**Background**

Our toy retailers want a camera drone that a beginner can carry in a trouser pocket and fly in a living room or a calm garden. The product is a miniature folding quadcopter with live video to a phone. We plan 200,000 a year. The maker is a toy moulding factory with hand assembly.

**Goals**

- Folded, without guards, it fits in 70 × 60 × 40 mm, measured over everything that sticks out.
- It flies at no more than 30 g without guards.
- It hovers for 0.09 h (about 5.4 minutes) on one charge, drawing about 7 W at 3.7 V.
- It sends a 1280 × 720 picture, and can be controlled at 30 m in the open.
- Removable guards keep the blades off walls and curtains at the craft's sides.
- The top has a silver mirror finish, which is what sells it on the shelf.

**Constraints**

- Children handle it. A finger may force an arm against either end of its travel with 10 N at the motor.
- It must take a 20 g landing on one foot, about 5 N, and a 1 m drop onto its feet without letting the cell out.
- It charges from the USB lead that we already pack with other toys: one 3.7 V lithium cell, two-pole BT2.0 connector. The cell may be taken out for this.
- The ex-works cost aim is US$6, with guards and without the charging lead.
- The tool budget allows one side-moving slide in the whole set of moulds.
- The factory's presses need about 0.7 mm of thickness to carry plastic along a long, thin part.

## Design

**What the pocket leaves for rotors**

I start with the rotors, because they set the current and so the cell. A rigid frame would be cheapest. In 60 mm of width, though, two rotors side by side can be 30 mm each at most, touching, with no body between them. Ideal hover power at a given thrust goes with one over the diameter, so a 38.3 mm propeller saves a factor of 38.3/30 = 1.28. I take 38.3 mm and fold the arms.

The cost aim decides the drive. A brushless motor needs a three-phase controller at each corner, while a brushed coreless motor needs one transistor and a diode. I use four bought 6 × 15 mm brushed motors with the propellers pressed straight on their 0.8 mm shafts. I expect 11 g of thrust each at 30,000 rpm, 44 g in all. That takes about 0.5 mN·m, against a rating of 0.4 continuous and 1.0 peak, so full throttle is for bursts. Hover needs about 0.27 mN·m.

At 0.7 mN·m per ampere, hover takes 4 × 0.39 = 1.56 A, and video and control bring it to 1.8 A. Over 0.09 h that is 0.16 Ah. A 150 mAh cell falls short, so I choose 200 mAh, 17 × 28 × 7.5 mm.

**Four arms that must pass each other**

The arms turn on vertical pivots 33.2 mm apart across the body and 37.5 mm apart along it, with each motor 15.7 mm out. If the open arms stood straight out, the rotor axes would be 37.5 mm apart fore and aft, and 38.3 mm blades would collide. I sweep each arm 21° toward its own end of the body. The axes are then 48.8 mm apart and the blade circles clear each other by 10 mm.

Folding has the same problem. With all arms parallel to the body, the front and rear motors would be 6.1 mm apart, and their pods are 7.6 mm across. So the rear arms fold in against the flank, 0.6 mm clear of it, and the front arms stop pointing 17° outward. That puts the motor axes 8.6 mm apart. The front pair must open first and close last. Parked blades lie over each other and bend a little. PP doesn't crack at that, but it creeps, so the set that they take over months in store is to be tested. If it spoils their pitch, they must be parked clear of each other.

Each arm root is a ring on a 3 mm post between an upper and a lower ear, with 0.1 to 0.2 mm of play on the diameter, as the post is drafted, and 0.05 mm above and below. One screw clamps the shells onto the post and leaves the ring free. For holding the arm I weigh a separate spring and ball against a tongue moulded in the arm's floor, and the tongue costs nothing to assemble. It rides over a 0.8 mm pip with 35° sides. I expect it to let go at about 25 mN·m, or 1.6 N at the motor, still to be tested. The motor's reaction torque is only 0.5 mN·m.

**An arm that is a leg, a duct and a motor mount**

A one-piece arm would need side cores for its lead channel, and the leads would have to be threaded through. I split it lengthwise. The lower half is the motor's cup, the foot and the lead duct; the upper half caps the motor and snaps on. Both are symmetric, so two moulds serve all four corners. They are PA6, because the strap that joins them strains about 1.5 × 0.6 × 0.52/3.8² = 3 % as it snaps over its barb.

Two loose halves make a poor beam. Side walls of 1 mm give a second moment of about 3 mm⁴ separately and 12 mm⁴ as one 4.2 mm deep section, so six tight keys join them. The weakest place is just outside the root ring, where the cap is notched for the leads. There a 5 N landing gives 5 × 13 = 65 N·mm. With no help from the keys, on a section modulus of 2.3 mm³, that is 28 MPa. Moist PA6 yields at around 40 MPa.

A 10 N finger acts 15.7 mm from the pivot, and the open stop bears no further than 3.7 mm from it, so that stop sees at least 10 × 15.7/3.7 = 42 N. The ends of the ears' skirts are the stops. Behind the open one, each shell has a 2 mm thick buttress.

**A mirror over two radios**

Both shells are injection-moulded ABS, 0.95 mm thick. ABS takes the vacuum-metallised and lacquered mirror on the upper shell. The metal would screen the radios, so the aerials lie low in the black tub, control in the tail and video in the nose.

The one permitted slide goes to the lower shell, where it forms the nose face and the lens hole. Everything else pulls straight. The switch slot is open at the seam, and the tail vents are shut off between core and cavity. The nose leans 26°, so the camera looks down at the scene ahead.

A 0.8 mm flight board lies above the cell and carries the motor sockets, the slide switch and a Wi-Fi video module on a foam pad. The switch can't carry 3.5 A, so it works a main transistor. Motor leads climb the duct, run along the arm, wrap round the root and end in keyed plugs with a loop of slack. Glue dots take the pull off the battery pigtail and hold the aerials.

**A cell that comes out for every charge**

A screwed cover would wear its thread in ABS, so the door has two tabs at the nose end and a hairpin latch at the tail. A child could open that without a tool, though, and the cell is small enough to swallow. So an M1.4 screw beside the latch holds the door too. It runs in a brass insert, which outlasts a thread in ABS but calls for a screwdriver at every charge. One need is still missed: undone, the screw comes away from the door, and a child could swallow that too. Before release it must be made captive, which isn't drawn yet. What keeps it in the door has to be worked out, with the 1.8 mm of slack that it needs to leave the insert. The battery socket hangs on a 35 mm pigtail and comes out with the cell, so both halves of the connector can be pinched. A foam cushion squeezed by a third holds the cell down with 30 kPa × 216 mm² = 6.5 N. The door is only 1.1 mm thick, and two 2.5 mm skids stiffen it about tenfold. They still clear the floor by 6 mm.

**Blades and guards**

Propellers are moulded PP in two hands. A thin flat blade wouldn't fill on these presses, so each has a 0.9 mm spine that thins to 0.2 mm edges. One dot or two tells the hands apart. Each guard pushes up over the feet of two opened pods, and its rail runs 8 mm outside the blade tips. One moulding, turned round, fits either side.

**Putting it together**

Motors go into the pods and the caps snap on. The brass insert, camera and aerials go into the lower shell, then the populated board, the four arms and their plugs. The upper shell and four screws close it. The battery connector, cell, door and door screw go in from below, then the lens ring and propellers go on. Four screws open it again for service.

**Check against the brief**

- Folded size: met, about 62 × 52 × 32 mm over the parked blades and hubs.
- Mass: met. My budget is 23 g, of which bought parts are 14.4 g; a piece-by-piece estimate comes nearer 26 g. Thrust is then 44/26 = 1.7 times the weight, modest but enough for calm air.
- Hover: not shown yet. At 23 g, 0.09 h takes 81 % of the cell and 1.8 × 3.7 = 6.7 W; at 26 g it takes about 2.0 A, so 90 % of the cell and 7.4 W. The tenth left over must cover what the cell can't give at ten times its one-hour current. Flight time is to be tested; if it falls short, the craft must get lighter or the cell larger.
- Picture: met by the camera's 1280 × 720; the live link and the 30 m range are to be tested.
- Guards: met on paper for gentle touches on walls at the sides, with 8 mm to the blade tips. Harder bumps bend the thin struts inward and are to be tested. Curtains can give past a single rail and are to be tested too. The guards fit only the opened craft.
- Mirror top: met.
- 10 N on an arm: to be tested at both stops. The folded stop bears further out and so sees less force, but it has no buttress.
- 20 g landing: the arm holds on paper; ears, posts and screws are to be tested.
- 1 m drop: to be tested, with the door's tail end, on its latch and one small screw, as the doubtful place.
- Charging lead: the 3.7 V cell and its BT2.0 plug match it by type. Its polarity and its charging current, which must suit 200 mAh, are still to be asked of the buyer.
- One slide: met.
- Presses: to be tested. The blade's spine keeps at least 0.7 mm out to a radius of 17.3 mm, but the last 2 mm or so to the tip are thinner.
- Cost: not costed. Brushed direct drive, common arm halves, one guard for both sides and a single slide serve it.

One more trade-off remains: the video module has no heat spreader and relies on air from the canopy openings to the tail slots. That air hardly moves while the rotors stand still, so the module's temperature on the ground is to be tested.

design.py (build123d, millimetres) builds the pieces and their assembly, and ends with product, the parts list, where each made piece names the folder of its shop programs. Its other words: bodies: what moves as one, the first standing still; joins: how the copies of a body hold; joints: a tree, each at 0 in the pose drawn; after: joints that move first; holds_by: the pair that keeps a setting, or hand, or load; stops: copies that meet at the end of a range; followers: pushed along until they touch; cables: drawn only; order: each copy with the way it comes from, and how far; show: about six seconds of the product at work; beside: lies by the product; limbs: a latch, tab or flap that bends as part of its piece; yearly: how many are made in a year; spec: the ratings, loads, sizes and flows of such a product; turn: leaves its place by turning; drives: what moves each axis; balances: it walks, flies, swims or balances. Part 1 of 2:

FILE: design.py
"""Folding pocket quadcopter with a nose camera, drawn folded, its two guards lying by it. The nose points to -y, +x is the craft's left."""
import functools
import math

from build123d import *


# ---- Body
WALL = 0.95
SEAM, BELLY = 20, 8.6  # heights above the floor
SEAM_KNEE, SEAM_DIP = -23, 9  # ahead of this y the seam dips toward the nose, by this angle
NOSE_Y, NOSE_LEAN = -25, 26  # the nose face at the belly, and its lean
TAIL_Y, TAIL_BELLY_Y, TAIL_LEAN = 30.5, 22.5, 8  # the tail at the seam and at the belly; the canopy's lean there
FLANK_DRAFT, RIB_DRAFT, EAR_DRAFT = 3.5, 0.6, 3
BELLY_EDGE, TAIL_EDGE = 0.5, 1.2
# y, half width at the seam, top, half width at the shoulder, crown, height of the side facet, shoulder radius
CANOPY = [(-32.5, 9.1, 20.2, 8.4, 0.9, 1.5, 1.8),
          (-30.5, 9.5, 22.6, 8.7, 0.9, 1.7, 1.8),
          (-27.5, 10.0, 24.9, 9.0, 0.9, 2.1, 1.7),
          (-22.5, 10.7, 27.0, 9.4, 0.9, 2.6, 1.4),
          (-14, 11.3, 28.9, 9.9, 0.9, 3.1, 1.1),
          (-4, 11.5, 29.8, 10.2, 0.9, 3.2, 1.0),
          (6, 11.5, 29.8, 10.1, 0.9, 2.9, 1.0),
          (15, 11.1, 28.7, 9.7, 0.9, 2.3, 1.0),
          (23, 10.4, 26.6, 9.2, 0.9, 1.9, 1.2),
          (31, 9.1, 22.8, 8.3, 0.9, 1.6, 1.6)]
LAMP_AT, LAMP_FACING = (7.8, -25.7, 25), (0.25, -0.38, 0.9)  # the left diamond, and the canopy's normal there
LAMP_CORNERS = [(-1.6, -0.2), (0, -2.2), (1.6, 0.2), (0.6, 2.4)]
LAMP_BEVEL, LAMP_FLARE = 0.6, 1.6  # half the height of its bevel, and the diamond's scale at the bevel's outer end
LENS_Z, LENS_HOLE = 14.8, 4.8
LABEL_D, LABEL_T = 10.8, 0.1
GATE_W, GATE_DEEP = 4, 0.65  # an upright land under the tail's rim takes the gate
TAIL_VENT_ZS, TAIL_VENT_W, TAIL_VENT_PITCH = (12.5, 17.5), 1.3, 3.2  # air that enters by the diamonds and ears leaves here

# ---- Ears and folding pivots
PIVOT_X, PIVOT_Y = 16.6, 18.75
EAR_R, EAR_TOP, EAR_BOTTOM = 4.4, 24.4, 16
EAR_FLOOR = EAR_BOTTOM + WALL
EAR_SWEEPS = (24, 35)  # the ear's two edges, from the cross direction
EAR_ROOT_X = 8  # where the ear ends inside the body
EAR_TOP_EDGE, EAR_BOTTOM_EDGE = 2, 1.1
FLANK_AT, FLANK_TAPER = (11.1, 15.5), 3.6  # the flank where an ear meets it, and its angle in plan
EAR_BLEND = [(-1.6, 1.4), (-0.2, 0.8), (0.15, 0.4), (0.45, 0.17), (0.8, 0.05), (1.3, -0.03)]  # the cove at an ear's root: out from the flank, proud of the ear
DIMPLE_AT, DIMPLE_D, DIMPLE_DEPTH = 4.5, 2, 0.25
OPEN = 21  # an open arm's sweep from the cross direction
FOLD_FRONT, FOLD_REAR = 94, 113.5
POST_D, POST_PLAY, END_PLAY = 3, 0.1, 0.05  # end play above and below the arm
THRUST_D, SHOULDER_D = 4.4, 6  # the upper boss and the lower shoulder
STOP_DEEP, STOP_FOOT, STOP_ENDS = 2, 1, {-1: 19.7, 1: 21.1}  # buttresses behind the skirts' ends; the leads pass between them
SCREW_D, SCREW_L, SCREW_HEAD, SCREW_HEAD_H = 1.4, 5, 2.7, 1.15
SCREW_SEAT, SCREW_RECESS, SCREW_CLEAR, SCREW_PILOT = 23.1, 3, 1.6, 1.1
# Detent: a bump under a tongue in the arm's floor climbs a pip on the lower ear, and comes down its far side.
# Open, it stays DETENT_PRELOAD up that side, and presses the arm on its stop and up against the upper ear with 1 N.
# Folded, it hangs free, so that it doesn't creep in store. In moist PA6 it lets go at about 25 mN m, 1.6 N on the pod
TONGUE_ROOT, TONGUE_W, TONGUE_T, TONGUE_TIP_T, TONGUE_SLIT = 10.8, 2.1, 1.6, 0.9, 0.3
TRACK_IN, TRACK_OUT, PIP_CREST = 3.2, 4.15, 0.3
DETENT_LIFT, DETENT_PRELOAD, DETENT_RAMP = 0.75, 0.3, 35  # both sides of a pip are so flat that the tongue can't wedge in its slit
BUMP_H, BUMP_TIP, BUMP_FLANK = 0.8, 0.5, 55

# ---- Arms and motor pods
ARM, ARM_W, ARM_WALL, ARM_EDGE = 15.7, 4.7, 0.7, 0.4
ARM_BOTTOM, ARM_SEAM, ARM_TOP = 17.8, 19.8, 22
CHANNEL_W = TONGUE_W + 2 * TONGUE_SLIT
WIRE_GAP_R, WIRE_GAP_H = 3.5, 0.6  # the leads leave side by side, through the cap's walls only
# Keys of the cap sit tight in the pod's walls, so that the two halves bend as one beam
KEY_XS, KEY_SIZE, KEY_TIGHT = (5, 7.3, 9.6), (1.3, 0.5, 0.8), 0.02
PRY_X, PRY_SIZE = 11.2, (0.7, 0.6, 0.3)  # a nick in the seam, for parting the halves
POD_R, POD_TOP, POD_BOTTOM, POD_DRAFT = 3.8, 26, 7.4, 0.6
STEP_R, STEP_BOTTOM, FOOT_R = 2.85, 3.6, 1.3
CAP_HOLE, CAP_EDGE = 4.2, 0.5
TOP_WINDOW_W, TOP_WINDOW_Z = 2.7, 22.7
LOW_WINDOW_W, LOW_WINDOW_Z = 2.2, 12.1
DUCT_OUT, DUCT_W = 4.7, 3.1
BLOCK_W, BLOCK_STEPS = 4.2, ((5.3, 25.4), (6.3, 23.2))  # on the pod's inboard side: reach and top
STRAP_W, STRAP_T, STRAP_TOP, STRAP_BOTTOM, STRAP_GAP = 3, 0.6, 20.9, 16.2, 0.03
STRAP_ROOT, STRAP_SLIT = 20.7, 0.4  # the wall is notched behind the strap, so that its legs bend by 3 % only
BARB_W, BARB_Z, BARB_OUT = 1.4, 17, 0.55
CATCH_PLAY = 0.1  # under each barb and tab, so that it clicks home
MOTOR_D, MOTOR_L, MOTOR_SHAFT, MOTOR_SHAFT_OUT, MOTOR_NOSE = 6, 15, 0.8, 5, 2.2
MOTOR_TOP = 25.2  # the can's front face
SEAT_PLAY, HEAD_ROOM = 0.05, 0.2  # round and over the can
CRUSH, SEAT_RIB_R, SEAT_RIB_L = 0.1, 0.4, 3  # crush ribs grip the can and the shaft, this much tight

# ---- Propellers
HUB_D, HUB_TIP_D, HUB_BOTTOM, HUB_TOP, HUB_VENT = 3.4, 2.7, 26.4, 31.8, 0.6
HUB_BORE, HUB_STOP, HUB_RIB_R = 0.86, 30.65, 0.15  # the shoulder keeps the hub off the motor's nose
BLADE_Z, BLADE_CONE, BLADE_LAND, BLADE_CURVE = 28.5, 2, 0.2, 12  # height at the hub, rise toward the tip, edge, radius of the camber
# radius, chord in plan, pitch angle, thickness; the blade is hollow below and thin at its edges, and its spine carries the melt to the tip
BLADE = [(0.9, 2.3, 28, 1.1), (2.5, 3.6, 25, 1.0), (4.5, 4.9, 22, 0.95), (7, 5.95, 19, 0.9), (10, 6.55, 17, 0.9),
         (13, 6.4, 16, 0.9), (15.5, 5.6, 15, 0.8), (17.3, 4.35, 15, 0.7), (18.4, 2.9, 15, 0.55),
         (18.95, 1.6, 15, 0.4), (19.15, 0.6, 15, 0.3)]
MARK_D, MARK_H, MARK_PITCH, MARK_AT = 0.8, 0.1, 1.3, 4

# ---- Guards: each is pushed up over the feet of two opened pods, until its sleeves meet their straps
SLEEVE_H, SLEEVE_WALL, SLEEVE_PLAY = 3.8, 0.8, 0.1  # the bore and its crush ribs
RAIL_R, RAIL_Z, RAIL_T, RAIL_BANK = 27.5, 32.5, 1, 25  # the rail's inner edge, from the motor and the floor; it rises outward
WAIST_R, WAIST_W = 15, 1.5  # the hollow between its two lobes, and its width there
LOBE = [(-17, 2), (0, 2.6), (20, 3), (40, 2.7), (58, 1.8), (71, 0.8)]  # angle from the cross direction, width
STRUT_ANGLES, STRUT_W, STRUT_T = (-14, 61), 1.7, 1.1
STRUT_KNEE, STRUT_BEND = (22.3, 21.3), 6  # its knee's radius from the motor and height, and the bend there

# ---- Inside
RIB = WALL
BOARD_Z, BOARD_T, BOARD_FRONT, BOARD_REAR = 18.2, 0.8, -25, 22.5
BOARD_HALF, BOARD_END_HALF, BOARD_WAIST = 10.1, 8.9, 11  # half widths; it tapers beyond y = +-BOARD_WAIST
BOARD_FORK_X, BOARD_FORK_Y = 4.2, -22.3  # its front is cut out round the camera
BOARD_TOP = BOARD_Z + BOARD_T
BOARD_PIN_Y, BOARD_PIN_D, BOARD_NOTCH = -4, 1.2, 1.5
SHELL_PLAY = 0.1  # where one shell reaches into the other
REST_X, REST_PITCH, REST_COUNT = 8.9, 4.3, 5  # round-nosed ribs that carry the board, cradle the cell and stop the door
DOOR_STOP_Y, DOOR_STOP_H = -16, 1
BRACE_X, BRACE_Y = 7.7, 21.3  # ribs that carry the ears' skirts on down to the floor
CLAMPS = ((9, 0), (8.4, -BRACE_Y), (8.4, BRACE_Y))  # ribs of the canopy that hold the board down and locate the shells
SWITCH_Y, SWITCH_SIZE, SWITCH_LEVER, SWITCH_TRAVEL = 6.2, (2.6, 6.7, 1.4), (2.5, 1.3, 1.1), 1.5
SWITCH_X = BOARD_HALF - 0.55 - SWITCH_SIZE[0] / 2
SWITCH_PEGS, PEG_HOLE = (-1.5, 1.5), 0.9
SWITCH_Z = BOARD_TOP + SWITCH_SIZE[2] / 2
SLOT_L, SLOT_H = SWITCH_LEVER[1] + SWITCH_TRAVEL + 1.2, SWITCH_LEVER[2] + 0.8
CELL_W, CELL_L, CELL_T, CELL_BOARD, CELL_Y, CELL_PLAY = 17, 28, 7.5, 3.5, 2.8, 0.3
BULKHEAD_X = 4.1  # the walls at the cell's ends are open between, for its leads and the latch
BAY_W, BAY_FRONT, BAY_REAR, BAY_CORNER, DOOR_GAP = 18.4, -21, 21, 2, 0.1
FLOOR, DOOR_T = BELLY + WALL, 1.1
LATCH_W, LATCH_H, LATCH_T, LATCH_GAP, LATCH_BARB = 7, 7.5, 1.1, 1.1, 0.5  # 3.5 N frees it, without the cushion's friction
TAB_W, TAB_X, TAB_L = 2.4, 5.9, 1.2
# A screw beside the latch, so that the door opens only with a tool
DOOR_SCREW_AT = (7.2, 19.4)
INSERT_D, INSERT_L, INSERT_Z, INSERT_BOSS = 2.3, 2.5, FLOOR + 2.1, (5.2, 3.8)
VENT_L, VENT_W, VENT_PITCH = 10, 1.4, (4, 13.5)  # lengthwise, so that the door stays stiff
# Two skids between the vents keep the door from bowing off its catch under the cell in a hard landing
SKID_H, SKID_EDGE = 2.5, 0.3  # height, and the radius at root and crest
SKID_ROOT, SKID_CREST = (-19.5, 18.5), (-13.5, 15)  # their ends in y; they run out in ramps
FILM_SIZE, FILM_CORNER = (17.4, CELL_L + 0.4, 0.15), 0.5  # it covers the whole pouch; no lead comes through the board there
CUSHION_SIZE = (12, 18, 1.5)  # closed-cell PE foam, 30 kPa when squeezed by a third, as here; it leaves the cell room to swell
# The battery socket hangs on a pigtail, and comes out of the bay with the cell. BT2.0; its outline only
SOCKET_Y, SOCKET_PITCH = -15.5, 2
SOCKET_SIZE, PLUG_IN, PLUG_OUT = (7.6, 5.2, 3.6), 4.4, 4.4
PIGTAIL_PADS, PIGTAIL_HOLE, PIGTAIL_D = ((-2.6, -13.9), (-4.3, -13.9)), 0.9, 0.9  # plus and minus
MOTOR_SOCKET_AT, MOTOR_SOCKET_SIZE, MOTOR_PITCH = (5.6, 19.4), (4.3, 4.2, 1.4), 1.2  # mirrored to each corner; the leads leave inboard
MOTOR_PLUG_SIZE = (4, 2.8, 1.1)
LINK_AT, LINK_SIZE, LINK_PITCH, LINK_PIN = (-6.6, -6.5), (1.8, 5.5, 2), 1.27, 0.4  # supply, ground, two serial lines
PAD_SIZE, PAD_CORNER = (8, 6, 3), 1
VIDEO_SIZE, VIDEO_Y = (19, 13, 0.8), -9.5  # centred on its pad, and ahead of the motion sensor
VIDEO_Z = BOARD_TOP + PAD_SIZE[2]
KEEPER_X = 8.6  # two ribs of the canopy stand over the module's ends
CAMERA_W, CAMERA_L, CAMERA_COLLAR = 6.5, 5.6, 6.3
AERIAL_PAD, AERIAL_HOLE = (0, 21.4), 0.6
ANCHOR_SIZE = (3.2, 1.7, 1.3)  # glue on the pigtail and on each aerial

UP = (Align.CENTER, Align.CENTER, Align.MIN)
DOWN = (Align.CENTER, Align.CENTER, Align.MAX)
CORNERS = {"front left": (1, -1), "front right": (-1, -1), "rear left": (1, 1), "rear right": (-1, 1)}
PIVOTS = [(sx * PIVOT_X, sy * PIVOT_Y) for sx, sy in CORNERS.values()]


def tan(angle):
    return math.tan(math.radians(angle))


def polar(r, angle):
    return Vector(r, 0).rotate(Axis.Z, angle)


def level(z):
    return Plane.XY.offset(z)


def fold(sy):
    return FOLD_FRONT if sy < 0 else FOLD_REAR


def by_pivot(sx, sy, offset):
    """A point in plan, given from the rear left pivot, at the pivot of any corner."""
    return sx * (PIVOT_X + offset.X), sy * (PIVOT_Y + offset.Y)


# Planes whose normals point out of the body
NOSE = Plane((0, NOSE_Y - (LENS_Z - BELLY) * tan(NOSE_LEAN), LENS_Z), (1, 0, 0), (0, -1, -tan(NOSE_LEAN)))
CAMERA_PLACE = NOSE.location * Pos(0, -WALL * tan(NOSE_LEAN), 0)  # on the lens hole's inner mouth
HULL_TAIL = Plane((0, TAIL_Y, SEAM), (1, 0, 0), (0, SEAM - BELLY, TAIL_BELLY_Y - TAIL_Y))
CANOPY_TAIL = Plane((0, TAIL_Y, SEAM), (1, 0, 0), (0, 1, tan(TAIL_LEAN)))


# ---------------------------------------------------------------- outer bodies of the shells
@functools.cache
def canopy(inset=0):
    """The dome, or the same surface further in; it runs on below the seam and past the nose face."""
    with BuildPart() as dome:
        for k, (y, half, top, shoulder, crown, facet, radius) in enumerate(CANOPY):
            before, after = CANOPY[max(k - 1, 0)], CANOPY[min(k + 1, len(CANOPY) - 1)]
            top -= inset * math.hypot(1, (after[2] - before[2]) / (after[0] - before[0]))
            foot, knee = BELLY + 4, top - crown - facet + inset / 2
            side = [(half - inset + (SEAM - z) * tan(FLANK_DRAFT), z) for z in (foot, knee)]
            side.append((shoulder - 0.8 * inset, top - crown + 0.15 * inset))
            with BuildSketch(Plane.XZ.offset(-y)) as section:
                with BuildLine():
                    Polyline(*side[::-1], *[(-x, z) for x, z in side])
                    ThreePointArc((-side[2][0], side[2][1]), (0, top), side[2])
                make_face()
                fillet(section.vertices().group_by(Axis.Y)[-1], max(radius - inset, 0.4))
        loft()
        split(bisect_by=CANOPY_TAIL.offset(-inset), keep=Keep.BOTTOM)
        if not inset:
            fillet(dome.faces().filter_by(CANOPY_TAIL).edges().sort_by(Axis.Z)[1:], TAIL_EDGE)
    return dome.part


@functools.cache
def hull(inset=0):
    """The tub under the canopy, or the same surface further in; it runs on above the seam."""
    with BuildPart() as tub:
        for z in (BELLY + inset, SEAM + 4):
            side = [(half - inset + (z - SEAM) * tan(FLANK_DRAFT), y) for y, half, *_ in CANOPY]
            with BuildSketch(level(z)):
                with BuildLine():
                    Spline(*side)
                    Spline(*[(-x, y) for x, y in side])
                    for x, y in (side[0], side[-1]):
                        Line((x, y), (-x, y))
                make_face()
        loft(ruled=True)
        for end in (NOSE, HULL_TAIL):
            split(bisect_by=end.offset(-inset), keep=Keep.BOTTOM)
        if not inset:
            fillet(tub.faces().filter_by(HULL_TAIL).edges().filter_by(GeomType.LINE, reverse=True), TAIL_EDGE)
            fillet(tub.faces().sort_by(Axis.Z)[0].edges().sort_by(Axis.Y)[1:], BELLY_EDGE)
    return tub.part


@functools.cache
def under_seam():
    """All that lies below the seam of the two shells."""
    far = 60
    with BuildPart() as below:
        with BuildSketch(Plane.YZ):
            Polygon((-far, -far), (far, -far), (far, SEAM), (SEAM_KNEE, SEAM),
                    (-far, SEAM - (far + SEAM_KNEE) * tan(SEAM_DIP)), align=None)
        extrude(amount=far, both=True)
    return below.part


def ear_plan(sx, sy, r, z):
    tangents = [polar(r, 90 + EAR_SWEEPS[0]), polar(r, EAR_SWEEPS[1] - 90)]
    roots = [t - Vector(1, tan(a)) * (PIVOT_X + t.X - EAR_ROOT_X) for t, a in zip(tangents, EAR_SWEEPS)]
    with BuildSketch(level(z)) as plan:
        with BuildLine():
            Polyline(*[by_pivot(sx, sy, p) for p in (tangents[0], *roots, tangents[1])])
            ThreePointArc(*[by_pivot(sx, sy, p) for p in (tangents[1], polar(r, EAR_SWEEPS[0]), tangents[0])])
        make_face()
    return plan.sketch


@functools.cache
def ears(way, inset=0):
    """The four ears of the upper (way 1) or lower (way -1) shell, or the rooms in them."""
    end = (EAR_TOP if way > 0 else EAR_BOTTOM) - way * inset
    edge = max((EAR_TOP_EDGE if way > 0 else EAR_BOTTOM_EDGE) - inset, 0.2)
    solids = []
    for sx, sy in CORNERS.values():
        with BuildPart() as ear:
            loft([ear_plan(sx, sy, EAR_R - inset - way * (z - SEAM) * tan(EAR_DRAFT), z) for z in (SEAM - way, end)], ruled=True)
            rim = ear.faces().sort_by(Axis.Z)[-1 if way > 0 else 0].edges()
            fillet([e for e in rim if abs(e.center().X) > EAR_ROOT_X + 0.1], edge)
        solids.append(ear.part)
    return solids


def ear_blends(way):
    """The coves in which the ears of the upper (way 1) or lower (way -1) shell meet its flanks."""
    flank = Plane((*FLANK_AT, SEAM), (0, 0, 1), polar(1, FLANK_TAPER))
    rear_left = list(CORNERS).index("rear left")
    outlines = [section(ears(way, -proud)[rear_left], flank.offset(out), mode=Mode.PRIVATE) for out, proud in EAR_BLEND]
    with BuildPart() as blends:
        loft(outlines, ruled=True)
        mirror(about=Plane.XZ)
        mirror(about=Plane.YZ)
    return blends.part


@functools.cache
def arm_ways():
    """The room that each arm sweeps between its ears. Its two sides are the arm's stops."""
    reach = 9
    with BuildPart() as ways:
        with BuildSketch(level(EAR_FLOOR)):
            for sx, sy in CORNERS.values():
                shut = OPEN - fold(sy)
                a, b = polar(ARM_W / 2, OPEN + 90), polar(ARM_W / 2, shut - 90)
                corners = (a, a + polar(reach, OPEN), polar(reach, (OPEN + shut) / 2), b + polar(reach, shut), b, Vector())
                Polygon(*[by_pivot(sx, sy, p) for p in corners][::-sx * sy], align=None)
        extrude(amount=ARM_TOP + END_PLAY - EAR_FLOOR)
    return ways.part


@functools.cache
def switch_slot():
    with BuildPart() as slot:
        with Locations((BOARD_HALF + 1.5, SWITCH_Y, SWITCH_Z)):
            Box(3, SLOT_L, SLOT_H)
    return slot.part


@functools.cache
def lamp_windows():
    """Two diamonds, each a drafted opening inside a bevel."""
    slope = Plane(LAMP_AT, (LAMP_FACING[2], 0, -LAMP_FACING[0]), LAMP_FACING)
    upright = Plane(LAMP_AT, (1, 0, 0), (0, 0, 1))
    with BuildPart() as windows:
        for frame, half, sizes in ((upright, 3, (0.8, 0.95)), (slope, LAMP_BEVEL, (0.8, LAMP_FLARE))):
            for way, size in zip((-1, 1), sizes):
                with BuildSketch(frame.offset(way * half)) as diamond:
                    Polygon(*[(size * x, size * y) for x, y in LAMP_CORNERS], align=None)
                    fillet(diamond.vertices(), 0.35 * size)
            loft(ruled=True)
        mirror(about=Plane.YZ)
    return windows.part


@functools.cache
def screw_holes():
    """Recess and clearance hole of the four pivot screws."""
    with BuildPart() as holes:
        with Locations(*[(x, y, SCREW_SEAT) for x, y in PIVOTS]):
            Cone(SCREW_RECESS / 2, SCREW_RECESS / 2 + 0.1, 2, align=UP)
            Cylinder(SCREW_CLEAR / 2, SCREW_SEAT - ARM_TOP - END_PLAY, align=DOWN)
    return holes.part


@functools.cache
def bay_opening():
    with BuildPart() as bay:
        with BuildSketch(level(FLOOR)):
            with Locations((0, (BAY_FRONT + BAY_REAR) / 2)):
                RectangleRounded(BAY_W, BAY_REAR - BAY_FRONT, BAY_CORNER)
        extrude(amount=-2 * WALL)
    return bay.part


@functools.cache
def lens_opening():
    with BuildPart() as opening:
        with BuildSketch(NOSE):
            Circle(LENS_HOLE / 2)
        extrude(amount=WALL / math.cos(math.radians(NOSE_LEAN)), dir=(0, 1, 0))  # level, as its slide draws
    return opening.part


@functools.cache
def tail_vents():
    low, high = TAIL_VENT_ZS
    with BuildPart() as vents:
        with BuildSketch(Plane.XZ.offset(-TAIL_BELLY_Y)):
            with Locations((0, (low + high) / 2)), GridLocations(TAIL_VENT_PITCH, 0, 4, 1):
                Rectangle(TAIL_VENT_W, high - low)
        extrude(amount=TAIL_BELLY_Y - TAIL_Y)
    return vents.part


def stop_blocks(way, near, z):
    """In each ear of the upper (way 1) or lower (way -1) shell, a block from the height z, which begins `near` beside the open arm's middle."""
    far = ARM_W / 2 + STOP_DEEP
    corners = [Vector(x, y).rotate(Axis.Z, OPEN) for x, y in ((0, near), (EAR_R, near), (EAR_R, far), (0, far))]
    with BuildPart() as blocks:
        with BuildSketch(level(z)):
            for sx, sy in CORNERS.values():
                Polygon(*[by_pivot(sx, sy, p) for p in corners][::sx * sy], align=None)
        extrude(amount=way * (EAR_TOP - ARM_SEAM))
        add(Compound(ears(way, 0.1)), mode=Mode.INTERSECT)
        with Locations(*[(x, y, ARM_BOTTOM - END_PLAY) for x, y in PIVOTS]):
            Cylinder(ARM_W / 2 + 2 * POST_PLAY, ARM_TOP - ARM_BOTTOM + 2 * END_PLAY, align=UP, mode=Mode.SUBTRACT)
    return blocks.part


def stop_buttresses(way):
    """Behind each skirt's end a buttress bears the open arm; its foot reaches over or under the arm to the boss or post."""
    face = ARM_TOP + END_PLAY if way > 0 else ARM_BOTTOM - END_PLAY
    return [stop_blocks(way, ARM_W / 2, STOP_ENDS[way]), stop_blocks(way, STOP_FOOT, face)]


def detent_pips(sx, sy):
    """Two wedges on a lower ear's floor, one beside each place where the arm's bump rests."""
    top = ARM_BOTTOM - BUMP_H + DETENT_LIFT
    high = top - EAR_FLOOR
    with BuildPart() as pips:
        for angle, inward, preload in ((OPEN, -1, DETENT_PRELOAD), (OPEN - fold(sy), 1, 0)):
            crest = BUMP_TIP / 2 + (DETENT_LIFT - preload) / tan(DETENT_RAMP)
            side = [(crest - high / tan(DETENT_RAMP), EAR_FLOOR), (crest, top), (crest + PIP_CREST, top), (crest + PIP_CREST + high / tan(DETENT_RAMP), EAR_FLOOR)]
            with BuildLine() as outline:
                Polyline(*[(*by_pivot(sx, sy, polar(inward * across, angle + 90)), z) for across, z in side], close=True)
            along = polar(1, angle)
            extrude(Face(outline.wire()), amount=EAR_R, dir=(sx * along.X, sy * along.Y, 0))
        with Locations((*by_pivot(sx, sy, Vector()), EAR_FLOOR)):
            Cylinder(TRACK_OUT, top, align=UP, mode=Mode.INTERSECT)
    return pips.part


def marks(count):
    """The places of the dots that tell the two hands of propeller apart, along x."""
    return [MARK_AT + k * MARK_PITCH for k in range(count)]


# ---------------------------------------------------------------- shells and door
def make_upper_shell():
    buttresses, blends = stop_buttresses(1), ear_blends(1)
    with BuildPart() as ribs:
        for z, places in ((BOARD_TOP, CLAMPS), (VIDEO_Z + VIDEO_SIZE[2] + SHELL_PLAY, [(KEEPER_X, VIDEO_Y)])):
            with BuildSketch(level(z)):
                with Locations(*[(s * (x + 1.5), y) for s in (1, -1) for x, y in places]):
                    Rectangle(3, RIB)
            extrude(amount=12, taper=-RIB_DRAFT)
        add(canopy(WALL / 2), mode=Mode.INTERSECT)
        add(under_seam() - hull(WALL + SHELL_PLAY), mode=Mode.SUBTRACT)
    with BuildPart() as shell:
        add(canopy())
        add(ears(1))
        add(blends)
        split(bisect_by=NOSE, keep=Keep.BOTTOM)
        add(under_seam(), mode=Mode.SUBTRACT)
        add(canopy(WALL), mode=Mode.SUBTRACT)
        add(ears(1, WALL), mode=Mode.SUBTRACT)
        for opening in (arm_ways(), switch_slot(), lamp_windows()):
            add(opening, mode=Mode.SUBTRACT)
        add(buttresses)
        add(ribs.part)
        # bosses that the screws draw onto the posts
        with Locations(*[(x, y, ARM_TOP + END_PLAY) for x, y in PIVOTS]):
            Cone(THRUST_D / 2, THRUST_D / 2 + 0.05, EAR_TOP - WALL / 2 - ARM_TOP, align=UP)
        add(screw_holes(), mode=Mode.SUBTRACT)
        ball = (DIMPLE_D ** 2 / 4 + DIMPLE_DEPTH ** 2) / (2 * DIMPLE_DEPTH)
        with Locations(*[(*by_pivot(sx, sy, polar(-DIMPLE_AT, sum(EAR_SWEEPS) / 2)), EAR_TOP + ball - DIMPLE_DEPTH)
                         for sx, sy in CORNERS.values()]):
            Sphere(ball, rotation=(90, 0, 0), mode=Mode.SUBTRACT)
    return shell.part


def make_lower_shell():
    buttresses, blends = stop_buttresses(-1), ear_blends(-1)
    pips = [detent_pips(sx, sy) for sx, sy in CORNERS.values()]
    with BuildPart() as brow:  # the nose face rises into the canopy's arch
        add(hull())
        split(bisect_by=NOSE.offset(-WALL), keep=Keep.TOP)
        add(canopy(WALL + SHELL_PLAY) + under_seam(), mode=Mode.INTERSECT)
    with BuildPart() as ribs:
        rests = [(REST_X, BOARD_PIN_Y + k * REST_PITCH) for k in range(REST_COUNT)]
        bulkheads = [(BULKHEAD_X, CELL_Y + s * (CELL_L / 2 + CELL_PLAY + RIB / 2)) for s in (1, -1)]
        braces = [(BRACE_X, s * BRACE_Y) for s in (1, -1)]
        for top, noses in ((BOARD_Z, rests + bulkheads + braces), (FLOOR + DOOR_STOP_H, [(REST_X - 0.5, DOOR_STOP_Y)])):
            with BuildSketch(level(top)):
                with Locations(*[(s * (x + 3.5), y) for s in (1, -1) for x, y in noses]):
                    SlotOverall(7, RIB)
            extrude(amount=FLOOR - top, taper=-RIB_DRAFT)
        with Locations(*[(s * BOARD_HALF, BOARD_PIN_Y, FLOOR) for s in (1, -1)]):
            Cone(BOARD_PIN_D / 2 + 0.1, BOARD_PIN_D / 2 - 0.02, SEAM - 0.2 - FLOOR, align=UP)
        with BuildSketch(level(LENS_Z + 2)):  # cheeks of the camera's pocket
            with Locations(*[(s * (CAMERA_W + RIB + 0.3) / 2, NOSE_Y - 1) for s in (1, -1)]):
                Rectangle(RIB, 8)
        extrude(amount=BELLY - LENS_Z - 2, taper=-RIB_DRAFT)
        with BuildSketch(level(INSERT_Z + INSERT_L)):  # boss of the door's insert, between bulkhead, brace and flank
            with Locations(DOOR_SCREW_AT):
                Rectangle(*INSERT_BOSS)
        extrude(amount=FLOOR - INSERT_Z - INSERT_L, taper=-RIB_DRAFT)
        with Locations((*DOOR_SCREW_AT, INSERT_Z)):  # the screw draws the insert down onto a step
            Cone(INSERT_D / 2 - 0.04, INSERT_D / 2 - 0.01, INSERT_L, align=UP, mode=Mode.SUBTRACT)
            Cone(SCREW_CLEAR / 2 - 0.02, SCREW_CLEAR / 2, INSERT_Z - FLOOR, align=DOWN, mode=Mode.SUBTRACT)
        add(hull(WALL / 2), mode=Mode.INTERSECT)
    with BuildPart() as shell:
        add(hull())
        add(ears(-1))
        add(blends)
        with Locations((0, TAIL_Y, SEAM)):
            Box(GATE_W, WALL, GATE_DEEP, align=(Align.CENTER, Align.MAX, Align.MAX))
        add(hull(WALL), mode=Mode.SUBTRACT)
        add(ears(-1, WALL), mode=Mode.SUBTRACT)
        with Locations(*[(x, y, ARM_BOTTOM - END_PLAY) for x, y in PIVOTS]):  # a thick floor ties post and buttress
            Cylinder(EAR_R - WALL + 0.2, ARM_BOTTOM - END_PLAY - EAR_FLOOR + WALL / 4, align=DOWN)
        add(under_seam(), mode=Mode.INTERSECT)
        add(brow.part - under_seam())
        for opening in (arm_ways(), switch_slot(), bay_opening(), lens_opening(), tail_vents()):
            add(opening, mode=Mode.SUBTRACT)
        add(ribs.part)
        add(buttresses)
        add(pips)
        with Locations(*[(*by_pivot(sx, sy, polar(MARK_AT - x, sum(EAR_SWEEPS) / 2)), EAR_BOTTOM)
                         for sx, sy in CORNERS.values() for x in marks(1 if sx * sy > 0 else 2)]):
            Cylinder(MARK_D / 2, MARK_H, align=DOWN)
        # pivot posts: thrust shoulder, journal with a lead-in, pilot hole
        with Locations(*[(x, y, ARM_BOTTOM - END_PLAY) for x, y in PIVOTS]):
            Cylinder(SHOULDER_D / 2, ARM_BOTTOM - END_PLAY - EAR_FLOOR + WALL / 2, align=DOWN)
            Cone(POST_D / 2 + 0.22, POST_D / 2 - 0.05, 0.27, align=UP)
        with Locations(*[(x, y, ARM_TOP + END_PLAY) for x, y in PIVOTS]):
            Cone(POST_D / 2 - 0.04, POST_D / 2 - 0.3, 0.3, align=DOWN)
            with Locations((0, 0, -0.3)):
                Cone(POST_D / 2 + 0.005, POST_D / 2 - 0.04, ARM_TOP - ARM_BOTTOM, align=DOWN)
            Cone(SCREW_PILOT / 2 - 0.03, SCREW_PILOT / 2 + 0.02, ARM_TOP + END_PLAY - EAR_FLOOR, align=DOWN, mode=Mode.SUBTRACT)
            Cone(SCREW_PILOT / 2, SCREW_CLEAR / 2 - 0.05, 0.3, align=DOWN, mode=Mode.SUBTRACT)
    return shell.part


LATCH_BACK = BAY_REAR - DOOR_GAP
LATCH_FRONT = LATCH_BACK - 2 * LATCH_T - LATCH_GAP


def latch_sides():
    """The latch's width, with its draft."""
    with BuildPart() as sides:
        with BuildSketch(Plane.XZ):
            with Locations((0, BELLY - 0.6)):
                Trapezoid(LATCH_W, LATCH_H + 1, 90 - RIB_DRAFT, align=(Align.CENTER, Align.MIN))
        extrude(amount=-TAIL_Y)
    return sides.part


def door_skid():
    """A rib along the outside of the door, from near its tabs to the latch's root."""
    face, crest = FLOOR - DOOR_T, FLOOR - DOOR_T - SKID_H
    with BuildPart() as skid:
        with BuildSketch(Plane.XZ) as across:
            with Locations((0, face)):
                Rectangle(VENT_PITCH[0] - VENT_W, DOOR_T / 2, align=(Align.CENTER, Align.MIN))
                Trapezoid(RIB + 2 * SKID_H * tan(RIB_DRAFT), SKID_H, 90 - RIB_DRAFT, rotation=180, align=(Align.CENTER, Align.MIN))
            fillet([corner for corner in across.vertices() if abs(corner.X) < RIB], SKID_EDGE)
        extrude(amount=TAIL_Y, both=True)
        with BuildSketch(Plane.YZ):
            Polygon((SKID_ROOT[0], face), (SKID_CREST[0], crest), (SKID_CREST[1], crest), (SKID_ROOT[1], face), align=None)
        extrude(amount=VENT_PITCH[0], both=True, mode=Mode.INTERSECT)
    return skid.part


def make_battery_door():
    skid = door_skid()
    with BuildPart() as door:
        with BuildSketch(level(FLOOR)):
            with Locations((0, (BAY_FRONT + BAY_REAR) / 2)):
                RectangleRounded(BAY_W - 2 * DOOR_GAP, BAY_REAR - BAY_FRONT - 2 * DOOR_GAP, BAY_CORNER - DOOR_GAP)
            with Locations((0, CELL_Y)), GridLocations(*VENT_PITCH, 3, 2):
                SlotOverall(VENT_L, VENT_W, rotation=90, mode=Mode.SUBTRACT)
            with Locations((0, LATCH_FRONT + LATCH_T)):
                Rectangle(LATCH_W + 2, 4, align=(Align.CENTER, Align.MIN), mode=Mode.SUBTRACT)
            with Locations(DOOR_SCREW_AT):
                Circle(SCREW_CLEAR / 2, mode=Mode.SUBTRACT)
        extrude(amount=-DOOR_T)
        with GridLocations(VENT_PITCH[0], 0, 2, 1):
            add(skid)
        # hairpin latch: its free leg carries the barb and ends in a thumb piece
        bend, lean, catch = BELLY + LATCH_H - LATCH_T - LATCH_GAP / 2, 0.12, FLOOR + CATCH_PLAY
        with BuildSketch(Plane.YZ):
            with BuildLine():
                Polyline((LATCH_FRONT + lean, bend), (LATCH_FRONT, BELLY), (LATCH_FRONT + LATCH_T, BELLY), (LATCH_FRONT + LATCH_T + lean, bend))
                CenterArc(((LATCH_FRONT + LATCH_BACK) / 2, bend), LATCH_GAP / 2 - lean, 0, 180)
                Polyline((LATCH_BACK - LATCH_T - lean, bend), (LATCH_BACK - LATCH_T, BELLY - 0.6), (LATCH_BACK, BELLY - 0.6),
                         (LATCH_BACK, catch), (LATCH_BACK + DOOR_GAP + LATCH_BARB, catch),
                         (LATCH_BACK + DOOR_GAP + LATCH_BARB, catch + 0.3), (LATCH_BACK - lean / 3, catch + 1.6), (LATCH_BACK - lean, bend))
                CenterArc(((LATCH_FRONT + LATCH_BACK) / 2, bend), LATCH_GAP / 2 + LATCH_T - lean, 0, 180)
            make_face()
        latch = extrude(amount=LATCH_W / 2, both=True, mode=Mode.PRIVATE)
        add(latch & latch_sides())
        # two tabs that hook over the floor
        with Locations(*[(s * TAB_X, BAY_FRONT + DOOR_GAP, FLOOR) for s in (1, -1)]):
            Box(TAB_W, 2 * TAB_L, DOOR_T + CATCH_PLAY, align=UP)
            Box(TAB_W, TAB_L, CATCH_PLAY, align=(Align.CENTER, Align.MAX, Align.MIN), mode=Mode.SUBTRACT)
    return door.part


def make_lens_ring():
    with BuildPart() as ring:
        with BuildSketch():
            Circle(LABEL_D / 2)
            Circle(LENS_HOLE / 2, mode=Mode.SUBTRACT)
        extrude(amount=LABEL_T)
    return ring.part


def make_insulating_film():
    with BuildPart() as film:
        with BuildSketch():
            RectangleRounded(*FILM_SIZE[:2], FILM_CORNER)
        extrude(amount=FILM_SIZE[2])
    return film.part


def make_foam_pad():
    with BuildPart() as pad:
        with BuildSketch():
            RectangleRounded(*PAD_SIZE[:2], PAD_CORNER)
        extrude(amount=PAD_SIZE[2])
    return pad.part


def make_cell_cushion():
    with BuildPart() as cushion:
        with BuildSketch():
            RectangleRounded(*CUSHION_SIZE[:2], PAD_CORNER)
        extrude(amount=CUSHION_SIZE[2])
    return cushion.part


# ---------------------------------------------------------------- arms: the pivot is the z axis, the pod lies along +x
def beam_half(outside):
    """One half of the arm, from its seam to the height given: root ring and channel."""
    way, high = math.copysign(1, outside - ARM_SEAM), outside - ARM_SEAM
    with BuildPart() as beam:
        with BuildSketch(level(ARM_SEAM)):
            Circle(ARM_W / 2)
            Rectangle(ARM, ARM_W, align=(Align.MIN, Align.CENTER))
        extrude(amount=high)
        if way > 0:
            chamfer(beam.faces().sort_by(Axis.Z)[-1].edges(), ARM_EDGE)
        with BuildSketch(level(ARM_SEAM)):
            Rectangle(ARM, CHANNEL_W, align=(Align.MIN, Align.CENTER))
            Circle(ARM_W / 2, mode=Mode.SUBTRACT)
        extrude(amount=high - way * ARM_WALL, mode=Mode.SUBTRACT)
    return beam.part


KEY_PLACES = [(x, s * (CHANNEL_W + KEY_SIZE[1]) / 2, ARM_SEAM) for x in KEY_XS for s in (1, -1)]


@functools.cache
def cup_room():
    """Inside of the lower pod: the motor's ribbed seat, the ledge under it, the hollow foot and the leads' duct."""
    ledge, r, low = MOTOR_TOP - MOTOR_L, MOTOR_D / 2 + SEAT_PLAY, STEP_R - ARM_WALL
    with BuildPart() as room:
        with BuildSketch(Plane.XZ):
            Polygon((0, FOOT_R), (FOOT_R - ARM_WALL - 0.05, FOOT_R), (FOOT_R - ARM_WALL, STEP_BOTTOM + ARM_WALL),
                    (low - 0.5, STEP_BOTTOM + ARM_WALL), (low - 0.06, STEP_BOTTOM + ARM_WALL + 0.5), (low, ledge), (r, ledge),
                    (r + 0.07, ARM_SEAM - 0.3), (r + 0.17, ARM_SEAM), (0, ARM_SEAM), align=None)
        revolve(axis=Axis.Z)
        with Locations((0, 0, ledge)), PolarLocations((MOTOR_D - CRUSH) / 2 + SEAT_RIB_R, 4, 45):
            Cylinder(SEAT_RIB_R, SEAT_RIB_L, align=UP, mode=Mode.SUBTRACT)
            with Locations((0, 0, SEAT_RIB_L)):
                Cone(SEAT_RIB_R, SEAT_RIB_R / 2, 1, align=UP, mode=Mode.SUBTRACT)
        with BuildSketch(level(ARM_SEAM)):
            Rectangle(DUCT_OUT - ARM_WALL + 0.1, DUCT_W - 2 * ARM_WALL + 0.2, align=(Align.MAX, Align.CENTER))
        extrude(amount=POD_BOTTOM + ARM_WALL - ARM_SEAM, taper=POD_DRAFT)
    return room.part.moved(Pos(ARM, 0))


def low_windows():
    """Three windows at the can's tail. They are open downward, so that they need no slide."""
    with BuildPart() as windows:
        with BuildSketch(level(LOW_WINDOW_Z)):
            with PolarLocations(POD_R, 3, -90, 270):
                Rectangle(3, LOW_WINDOW_W)
        extrude(amount=POD_BOTTOM - LOW_WINDOW_Z, taper=-POD_DRAFT)
        with Locations((0, 0, POD_BOTTOM)):
            Cone(STEP_R, STEP_R + 0.05, LOW_WINDOW_Z - POD_BOTTOM, align=UP, mode=Mode.SUBTRACT)
    return windows.part


def make_arm_pod():
    """Lower half of an arm, with the motor's cup and the foot. It is symmetric, and fits all four corners."""
    with BuildPart() as cup:
        with BuildSketch(Plane.XZ) as side:
            Polygon((0, 0), (FOOT_R - 0.1, 0), (FOOT_R, STEP_BOTTOM), (STEP_R - 0.05, STEP_BOTTOM), (STEP_R, POD_BOTTOM),
                    (POD_R - (ARM_BOTTOM - POD_BOTTOM) * tan(POD_DRAFT), POD_BOTTOM), (POD_R, ARM_BOTTOM), (POD_R, ARM_SEAM), (0, ARM_SEAM), align=None)
            for x, z, radius in ((FOOT_R, 0, 1), (STEP_R, STEP_BOTTOM, 1), (POD_R, POD_BOTTOM, 0.4)):
                fillet(side.vertices().sort_by_distance((x, z))[0], radius)
        revolve(axis=Axis.Z)
        with BuildSketch(level(ARM_BOTTOM)):
            RectangleRounded(DUCT_OUT + 0.1, DUCT_W + 0.2, 0.6, align=(Align.MAX, Align.CENTER))
        extrude(amount=POD_BOTTOM - ARM_BOTTOM, taper=POD_DRAFT)
        add(low_windows(), mode=Mode.SUBTRACT)
        with BuildSketch(Plane.XZ):  # barb for the cap's strap
            Polygon((POD_R - 0.4, BARB_Z), (POD_R + BARB_OUT, BARB_Z), (POD_R + BARB_OUT, ARM_BOTTOM), (POD_R - 0.4, ARM_SEAM - 0.1), align=None)
        extrude(amount=BARB_W / 2, both=True)
    with BuildPart() as arm:
        add(beam_half(ARM_BOTTOM))
        with Locations((ARM, 0)):
            add(cup.part)
        with Locations((TONGUE_ROOT, 0, ARM_BOTTOM)):  # the tongue's footing
            Box(ARM - TONGUE_ROOT, CHANNEL_W, TONGUE_T, align=(Align.MIN, Align.CENTER, Align.MIN))
        add(cup_room(), mode=Mode.SUBTRACT)
        with Locations(*KEY_PLACES):
            Box(*KEY_SIZE[:2], KEY_SIZE[2] + 0.1, align=DOWN, mode=Mode.SUBTRACT)
        # the detent's tapered tongue, freed by a slit, and the bump under its tip
        with BuildSketch(level(ARM_BOTTOM)):
            with Locations((TONGUE_ROOT, 0)):
                RectangleRounded(TONGUE_ROOT - TRACK_IN + TONGUE_SLIT, CHANNEL_W, TONGUE_SLIT, align=(Align.MAX, Align.CENTER))
        extrude(amount=ARM_WALL, mode=Mode.SUBTRACT)
        with BuildSketch(Plane.XZ):
            Polygon((TRACK_IN, ARM_BOTTOM), (TONGUE_ROOT, ARM_BOTTOM), (TONGUE_ROOT, ARM_BOTTOM + TONGUE_T), (TRACK_IN, ARM_BOTTOM + TONGUE_TIP_T), align=None)
        extrude(amount=TONGUE_W / 2, both=True)
        with BuildSketch(Plane((TRACK_IN, 0, ARM_BOTTOM), (0, 1, 0), (1, 0, 0))):
            Trapezoid(BUMP_TIP + 2 * BUMP_H / tan(BUMP_FLANK), BUMP_H, BUMP_FLANK, rotation=180, align=(Align.CENTER, Align.MIN))
        extrude(amount=TRACK_OUT - TRACK_IN)
        with Locations((0, 0, ARM_BOTTOM)):
            Cylinder((POST_D + POST_PLAY) / 2, ARM_SEAM - ARM_BOTTOM, align=UP, mode=Mode.SUBTRACT)
            Cone((POST_D + POST_PLAY) / 2 + 0.25, (POST_D + POST_PLAY) / 2, 0.25, align=UP, mode=Mode.SUBTRACT)
    return arm.part


@functools.cache
def cap_room():
    """Inside of the upper pod: the can's head, and the hollow of the block over the duct."""
    r, roof = MOTOR_D / 2 + SEAT_PLAY, MOTOR_TOP + HEAD_ROOM
    with BuildPart() as room:
        with BuildSketch(Plane.XZ):
            Polygon((0, ARM_SEAM), (r + 0.17, ARM_SEAM), (r + 0.05, ARM_SEAM + 0.3), (r, roof), (0, roof), align=None)
        revolve(axis=Axis.Z)
        for reach, top in BLOCK_STEPS:
            with BuildSketch(level(ARM_SEAM)):
                Rectangle(reach - ARM_WALL, CHANNEL_W, align=(Align.MAX, Align.CENTER))
            extrude(amount=top - ARM_WALL - ARM_SEAM, taper=1)
    return room.part.moved(Pos(ARM, 0))


def make_arm_cap():
    """Upper half of an arm, with the cap that keeps the motor down and the strap that snaps onto the pod."""
    with BuildPart() as cap:
        with Locations((0, 0, ARM_SEAM)):
            Cone(POD_R, POD_R - (POD_TOP - ARM_SEAM) * tan(POD_DRAFT), POD_TOP - ARM_SEAM, align=UP)
        fillet(cap.edges().group_by(Axis.Z)[-1], CAP_EDGE)
        for reach, top in BLOCK_STEPS:
            with BuildSketch(level(ARM_TOP - ARM_WALL)):
                RectangleRounded(reach, BLOCK_W, 0.4, align=(Align.MAX, Align.CENTER))
            extrude(amount=top - ARM_TOP + ARM_WALL, taper=1)
        # two windows at the can's head, open upward
        with BuildSketch(Plane.XZ) as window:
            with Locations((0, TOP_WINDOW_Z)):
                Trapezoid(TOP_WINDOW_W, 4, 92, align=(Align.CENTER, Align.MIN))
            fillet(window.vertices().group_by(Axis.Y)[0], 0.7)
        windows = extrude(amount=POD_R + 1, both=True, mode=Mode.PRIVATE)
        add(windows - Solid.make_cone(MOTOR_D / 2, MOTOR_D / 2 - 0.1, 5, level(TOP_WINDOW_Z - 0.5)), mode=Mode.SUBTRACT)
        # strap: two legs and a bar that catches under the barb
        inner, leg = POD_R + STRAP_GAP, (STRAP_W - BARB_W) / 2 - 0.1
        with Locations((POD_R, 0, STRAP_ROOT)):
            Box(3, STRAP_W + 2 * STRAP_SLIT, STRAP_ROOT - ARM_SEAM, align=DOWN, mode=Mode.SUBTRACT)
        with BuildSketch(Plane.XZ):
            Polygon((inner, STRAP_BOTTOM + 0.3), (inner + 0.25, STRAP_BOTTOM), (inner + STRAP_T, STRAP_BOTTOM), (inner + STRAP_T - 0.04, STRAP_TOP),
                    (inner - 0.7, STRAP_TOP + 1.6), (inner - 0.7, STRAP_ROOT), (inner, STRAP_ROOT), align=None)
        strap = extrude(amount=STRAP_W / 2, both=True, mode=Mode.PRIVATE)
        with Locations((POD_R, 0, BARB_Z - CATCH_PLAY)):
            eye = Box(3, STRAP_W - 2 * leg, 8, align=UP, mode=Mode.PRIVATE)
        add(strap - eye)
        with Locations((0, 0, POD_TOP)):
            Cylinder(CAP_HOLE / 2, POD_TOP - MOTOR_TOP, align=DOWN, mode=Mode.SUBTRACT)
    with BuildPart() as key:
        Box(KEY_SIZE[0] + KEY_TIGHT, *KEY_SIZE[1:], align=DOWN)
        chamfer(key.edges().group_by(Axis.Z)[0], 0.15)
    with BuildPart() as arm:
        add(beam_half(ARM_TOP))
        with Locations((ARM, 0)):
            add(cap.part)
        add(cap_room(), mode=Mode.SUBTRACT)
        with BuildSketch(level(ARM_SEAM)):
            Circle(WIRE_GAP_R)
            Circle(ARM_W / 2, mode=Mode.SUBTRACT)
        gap = extrude(amount=WIRE_GAP_H, mode=Mode.PRIVATE)
        add(gap.fillet(WIRE_GAP_H / 3, gap.edges().group_by(Axis.Z)[-1]), mode=Mode.SUBTRACT)
        with Locations(*KEY_PLACES):
            add(key.part)
        with Locations(*[(PRY_X, s * ARM_W / 2, ARM_SEAM) for s in (1, -1)]):
            Box(*PRY_SIZE, align=UP, mode=Mode.SUBTRACT)
        with Locations((0, 0, ARM_SEAM)):
            Cylinder((POST_D + POST_PLAY) / 2, ARM_TOP - ARM_SEAM, align=UP, mode=Mode.SUBTRACT)
            Cone((POST_D + POST_PLAY) / 2 + 0.15, (POST_D + POST_PLAY) / 2, 0.3, align=UP, mode=Mode.SUBTRACT)
    return arm.part

# ---------------------------------------------------------------- propellers
def camber(r, pitch, y):
    """The height of a blade's middle surface, y ahead of its centre line."""
    return BLADE_Z + r * tan(BLADE_CONE) + y * tan(pitch) - y * y / (2 * BLADE_CURVE)


def blade_a():
    """One blade of an anticlockwise propeller, along +x."""
    with BuildPart() as blade:
        for r, chord, pitch, thick in BLADE:
            stations = ((-chord / 2, BLADE_LAND), (0.1 * chord, thick), (chord / 2, BLADE_LAND))
            back, face = ([(y, camber(r, pitch, y) + way * t / 2) for y, t in stations] for way in (1, -1))
            with BuildSketch(Plane.YZ.offset(r)):
                with BuildLine():
                    Spline(*back)
                    Spline(*face)
                    for end in (0, -1):
                        Line(back[end], face[end])
                make_face()
        loft()
    return blade.part


def propeller_with(blade, dots):
    with BuildPart() as propeller:
        with BuildSketch(Plane.XZ):
            with BuildLine():
                dome = HUB_TOP - HUB_D / 2
                Polyline((0, HUB_TOP), (0, HUB_BOTTOM), (HUB_TIP_D / 2, HUB_BOTTOM), (HUB_D / 2, BLADE_Z - 1), (HUB_D / 2, dome))
                RadiusArc((0, HUB_TOP), (HUB_D / 2, dome), HUB_D / 2)
            make_face()
        revolve(axis=Axis.Z)
        with PolarLocations(0, 2):
            add(blade)
        for r in marks(dots):
            with Locations((r, 0, BLADE_Z + r * tan(BLADE_CONE))):
                Cylinder(MARK_D / 2, BLADE[1][3] / 2 + MARK_H, align=UP)
        with Locations((0, 0, HUB_BOTTOM)):
            Cylinder(HUB_VENT / 2, HUB_TOP - HUB_BOTTOM, align=UP, mode=Mode.SUBTRACT)
            Cone(HUB_BORE / 2 + 0.2, HUB_VENT / 2 - 0.05, 0.6, align=UP, mode=Mode.SUBTRACT)
        with BuildSketch(level(HUB_BOTTOM)):  # the bore, with three crush ribs
            Circle(HUB_BORE / 2)
            with PolarLocations((MOTOR_SHAFT - CRUSH) / 2 + HUB_RIB_R, 3, 90):
                Circle(HUB_RIB_R, mode=Mode.SUBTRACT)
        extrude(amount=HUB_STOP - HUB_BOTTOM, mode=Mode.SUBTRACT)
    return propeller.part


def make_propeller_a():
    """Turns anticlockwise, seen from above."""
    return propeller_with(blade_a(), 1)


def make_propeller_b():
    """Turns clockwise."""
    return propeller_with(mirror(blade_a(), about=Plane.XZ), 2)


# ---------------------------------------------------------------- guard: built on the opened craft's left side
OPEN_MOTOR = Vector(PIVOT_X, PIVOT_Y) + polar(ARM, OPEN)
SLEEVE_TOP = STRAP_BOTTOM
STRUT_ROOT = (POD_R, SLEEVE_TOP - STRUT_T)
WAIST_ANGLE = math.degrees(math.asin(OPEN_MOTOR.Y / (RAIL_R + WAIST_R)))
WAIST_AXIS = Axis(OPEN_MOTOR + polar(RAIL_R + WAIST_R, -WAIST_ANGLE), (0, 0, 1))


def rail_section(angle, wide):
    with BuildSketch(Plane(OPEN_MOTOR, polar(1, angle), polar(1, angle - 90))) as section:
        Polygon(*[(RAIL_R + out, RAIL_Z + out * tan(RAIL_BANK) + way * RAIL_T / 2) for out, way in ((0, -1), (wide, -1), (wide, 1), (0, 1))], align=None)
    return section.sketch


def make_guard():
    """One piece for both sides: turned half round, it fits the right."""
    with BuildPart() as sleeve:  # round the pod and its duct, with four crush ribs
        with BuildSketch(level(SLEEVE_TOP)) as seat:
            Circle(POD_R + SLEEVE_PLAY)
            RectangleRounded(DUCT_OUT + 0.1 + SLEEVE_PLAY, DUCT_W + 0.2 + 2 * SLEEVE_PLAY, 0.6, align=(Align.MAX, Align.CENTER))
        bore = extrude(amount=-SLEEVE_H, taper=POD_DRAFT, mode=Mode.PRIVATE)
        extrude(offset(seat.sketch, SLEEVE_WALL, mode=Mode.PRIVATE), amount=-SLEEVE_H, taper=POD_DRAFT)
    with BuildPart() as rib:
        with Locations((POD_R - CRUSH + SEAT_RIB_R, 0, SLEEVE_TOP - 0.8)):
            Cylinder(SEAT_RIB_R, SLEEVE_H - 0.8, align=DOWN)
            Cone(SEAT_RIB_R, SEAT_RIB_R / 3, 0.8, align=UP)
    with BuildPart() as strut:
        with BuildSketch(Plane.XZ):
            with BuildLine():
                FilletPolyline(STRUT_ROOT, STRUT_KNEE, (RAIL_R + STRUT_T, RAIL_Z + 1.5 * RAIL_T), radius=STRUT_BEND)
            trace(line_width=STRUT_T)
        extrude(amount=STRUT_W / 2, both=True)
        split(bisect_by=Plane((RAIL_R, 0, RAIL_Z), z_dir=(-tan(RAIL_BANK), 0, 1)), keep=Keep.BOTTOM)
    with BuildPart() as guard:
        loft([rail_section(angle, wide) for angle, wide in ((-WAIST_ANGLE, WAIST_W), *LOBE)])
        revolve(rail_section(-WAIST_ANGLE, WAIST_W), WAIST_AXIS, WAIST_ANGLE)
        with Locations(OPEN_MOTOR):
            add([strut.part.rotate(Axis.Z, angle) for angle in STRUT_ANGLES])
            add(sleeve.part.rotate(Axis.Z, OPEN))
            add(bore.rotate(Axis.Z, OPEN), mode=Mode.SUBTRACT)
            add([rib.part.rotate(Axis.Z, OPEN + angle) for angle in (45, 135, 225, 315)])
        mirror(about=Plane.XZ)
    return guard.part


# ---------------------------------------------------------------- flight board
def make_flight_board():
    side = [(BOARD_FORK_X, BOARD_FORK_Y), (BOARD_FORK_X, BOARD_FRONT), (BOARD_END_HALF, BOARD_FRONT), (BOARD_HALF, -BOARD_WAIST),
            (BOARD_HALF, BOARD_WAIST), (BOARD_END_HALF, BOARD_REAR)]
    with BuildPart() as board:
        with BuildSketch() as outline:
            Polygon(*side, *[(-x, y) for x, y in side[::-1]], align=None)
            fillet([corner for corner in outline.vertices() if abs(corner.Y) > BOARD_WAIST + 1], 1)
            with Locations(*[(s * BOARD_HALF, BOARD_PIN_Y) for s in (1, -1)]):
                Circle(BOARD_NOTCH / 2, mode=Mode.SUBTRACT)
            with Locations(AERIAL_PAD):
                Circle(AERIAL_HOLE / 2, mode=Mode.SUBTRACT)
            with Locations(*PIGTAIL_PADS):
                Circle(PIGTAIL_HOLE / 2, mode=Mode.SUBTRACT)
            with Locations(*[(SWITCH_X, SWITCH_Y + y) for y in SWITCH_PEGS]):
                Circle(PEG_HOLE / 2, mode=Mode.SUBTRACT)
        extrude(amount=BOARD_T)
    return board.part


# ---------------------------------------------------------------- bought parts
def make_motor_can():
    with BuildPart() as can:
        Cylinder(MOTOR_D / 2, MOTOR_L, align=DOWN)
        fillet(can.edges().group_by(Axis.Z)[-1], 0.4)
        Cylinder(MOTOR_NOSE / 2, 0.5, align=UP)
        with Locations((0, 0, -MOTOR_L)):
            Cylinder(MOTOR_D / 2 - 0.5, 0.4, align=UP, mode=Mode.SUBTRACT)  # the brush cap lies inside the rim
        with Locations((0, 0, 0.5)):
            Hole(MOTOR_SHAFT / 2 + 0.03, MOTOR_L - 1.5)
    return can.part


def make_motor_shaft():
    with BuildPart() as shaft:
        with Locations((0, 0, MOTOR_SHAFT_OUT)):
            Cylinder(MOTOR_SHAFT / 2, MOTOR_SHAFT_OUT + MOTOR_L - 3, align=DOWN)
        chamfer(shaft.edges().group_by(Axis.Z)[-1], 0.1)
    return shaft.part


def make_pivot_screw():
    with BuildPart() as screw:
        Cylinder(SCREW_HEAD / 2, SCREW_HEAD_H, align=UP)
        fillet(screw.edges().group_by(Axis.Z)[-1], 0.5)
        Cylinder(SCREW_D / 2, SCREW_L, align=DOWN)
        chamfer(screw.edges().group_by(Axis.Z)[0], 0.4)
        with Locations((0, 0, SCREW_HEAD_H)):
            for size in ((1.6, 0.35), (0.35, 1.6)):
                Box(*size, 0.7, align=DOWN, mode=Mode.SUBTRACT)
    return screw.part


def make_door_screw():
    """Head down; z = 0 is the door's outside."""
    with BuildPart() as screw:
        Cylinder(SCREW_HEAD / 2, SCREW_HEAD_H, align=DOWN)
        fillet(screw.edges().group_by(Axis.Z)[0], 0.5)
        Cylinder(SCREW_D / 2, SCREW_L, align=UP)
        chamfer(screw.edges().group_by(Axis.Z)[-1], 0.2)
        with Locations((0, 0, -SCREW_HEAD_H)):
            for size in ((1.6, 0.35), (0.35, 1.6)):
                Box(*size, 0.7, align=UP, mode=Mode.SUBTRACT)
    return screw.part


def make_door_insert():
    with BuildPart() as insert:
        Cylinder(INSERT_D / 2, INSERT_L, align=UP)
        Cylinder(SCREW_D / 2, INSERT_L, align=UP, mode=Mode.SUBTRACT)
    return insert.part


def make_switch_body():
    with BuildPart() as body:
        Box(*SWITCH_SIZE)
        with Locations(*[(0, y, -SWITCH_SIZE[2] / 2) for y in SWITCH_PEGS]):
            Cylinder(PEG_HOLE / 2 - 0.08, 0.5, align=DOWN)
        with Locations((SWITCH_SIZE[0] / 2, 0)):
            Box(2, SWITCH_LEVER[1] + SWITCH_TRAVEL, SWITCH_LEVER[2] + 0.1, mode=Mode.SUBTRACT)
    return body.part


def make_switch_lever():
    """Drawn at OFF, toward the tail."""
    with BuildPart() as lever:
        with Locations((SWITCH_SIZE[0] / 2 - 0.95, SWITCH_TRAVEL / 2)):
            Box(SWITCH_LEVER[0] + 0.95, *SWITCH_LEVER[1:], align=(Align.MIN, Align.CENTER, Align.CENTER))
    return lever.part


def make_cell():
    with BuildPart() as cell:
        with Locations((0, CELL_BOARD / 2)):
            Box(CELL_W, CELL_L - CELL_BOARD, CELL_T, align=UP)
        fillet(cell.edges().filter_by(Axis.Y), 1.5)
    return cell.part


def make_cell_protection():
    with BuildPart() as board:
        with Locations((0, (CELL_BOARD - CELL_L) / 2, 0.3)):
            Box(CELL_W - 1.5, CELL_BOARD, CELL_T - 0.6, align=UP)
        fillet(board.faces().sort_by(Axis.Y)[0].edges(), 0.5)
    return board.part


def make_battery_socket():
    """BT2.0, two poles, on leads. It opens toward +x, with its mouth at x = 0; the slot takes the plug's key."""
    long, wide, high = SOCKET_SIZE
    with BuildPart() as socket:
        Box(long, wide, high, align=(Align.MAX, Align.CENTER, Align.CENTER))
        Box(2 * PLUG_IN, wide - 1.1, high - 1.2, mode=Mode.SUBTRACT)
        Box(2 * PLUG_IN, 1.6, high, align=UP, mode=Mode.SUBTRACT)
    return socket.part


def make_battery_plug():
    """Its grip has a waist for finger and thumb."""
    long, wide, high = SOCKET_SIZE
    with BuildPart() as plug:
        Box(PLUG_IN, wide - 1.07, high - 1.2, align=(Align.MAX, Align.CENTER, Align.CENTER))
        Box(PLUG_IN, 1.4, high / 2, align=(Align.MAX, Align.CENTER, Align.MIN))
        chamfer(plug.faces().sort_by(Axis.X)[0].edges(), 0.25)
        Box(PLUG_OUT, wide, high, align=(Align.MIN, Align.CENTER, Align.CENTER))
        with Locations(*[(PLUG_OUT / 2, s * wide / 2) for s in (1, -1)]):
            Box(PLUG_OUT - 1.6, 0.8, high, mode=Mode.SUBTRACT)
    return plug.part


def motor_plug_body(tight):
    """The leads leave toward -x; a key on one side lets it in one way only."""
    long, wide, high = MOTOR_PLUG_SIZE
    with BuildPart() as body:
        with BuildSketch(level(MOTOR_SOCKET_SIZE[2])):
            with Locations((-MOTOR_SOCKET_SIZE[0] / 2, 0)):
                Rectangle(long, wide + tight, align=(Align.MIN, Align.CENTER))
            with Locations((0, wide / 2)):
                Rectangle(1, 0.6)
        extrude(amount=-high)
    return body.part


def make_motor_socket():
    """Its plug is pressed in from above; its contacts are left out"""
    seat = motor_plug_body(0)
    with BuildPart() as socket:
        Box(*MOTOR_SOCKET_SIZE, align=UP)
        add(seat, mode=Mode.SUBTRACT)
    return socket.part


def make_motor_plug():
    body = motor_plug_body(0.03)
    with BuildPart() as plug:
        add(body)
        chamfer(plug.edges().group_by(Axis.Z)[0], 0.1)
    return plug.part
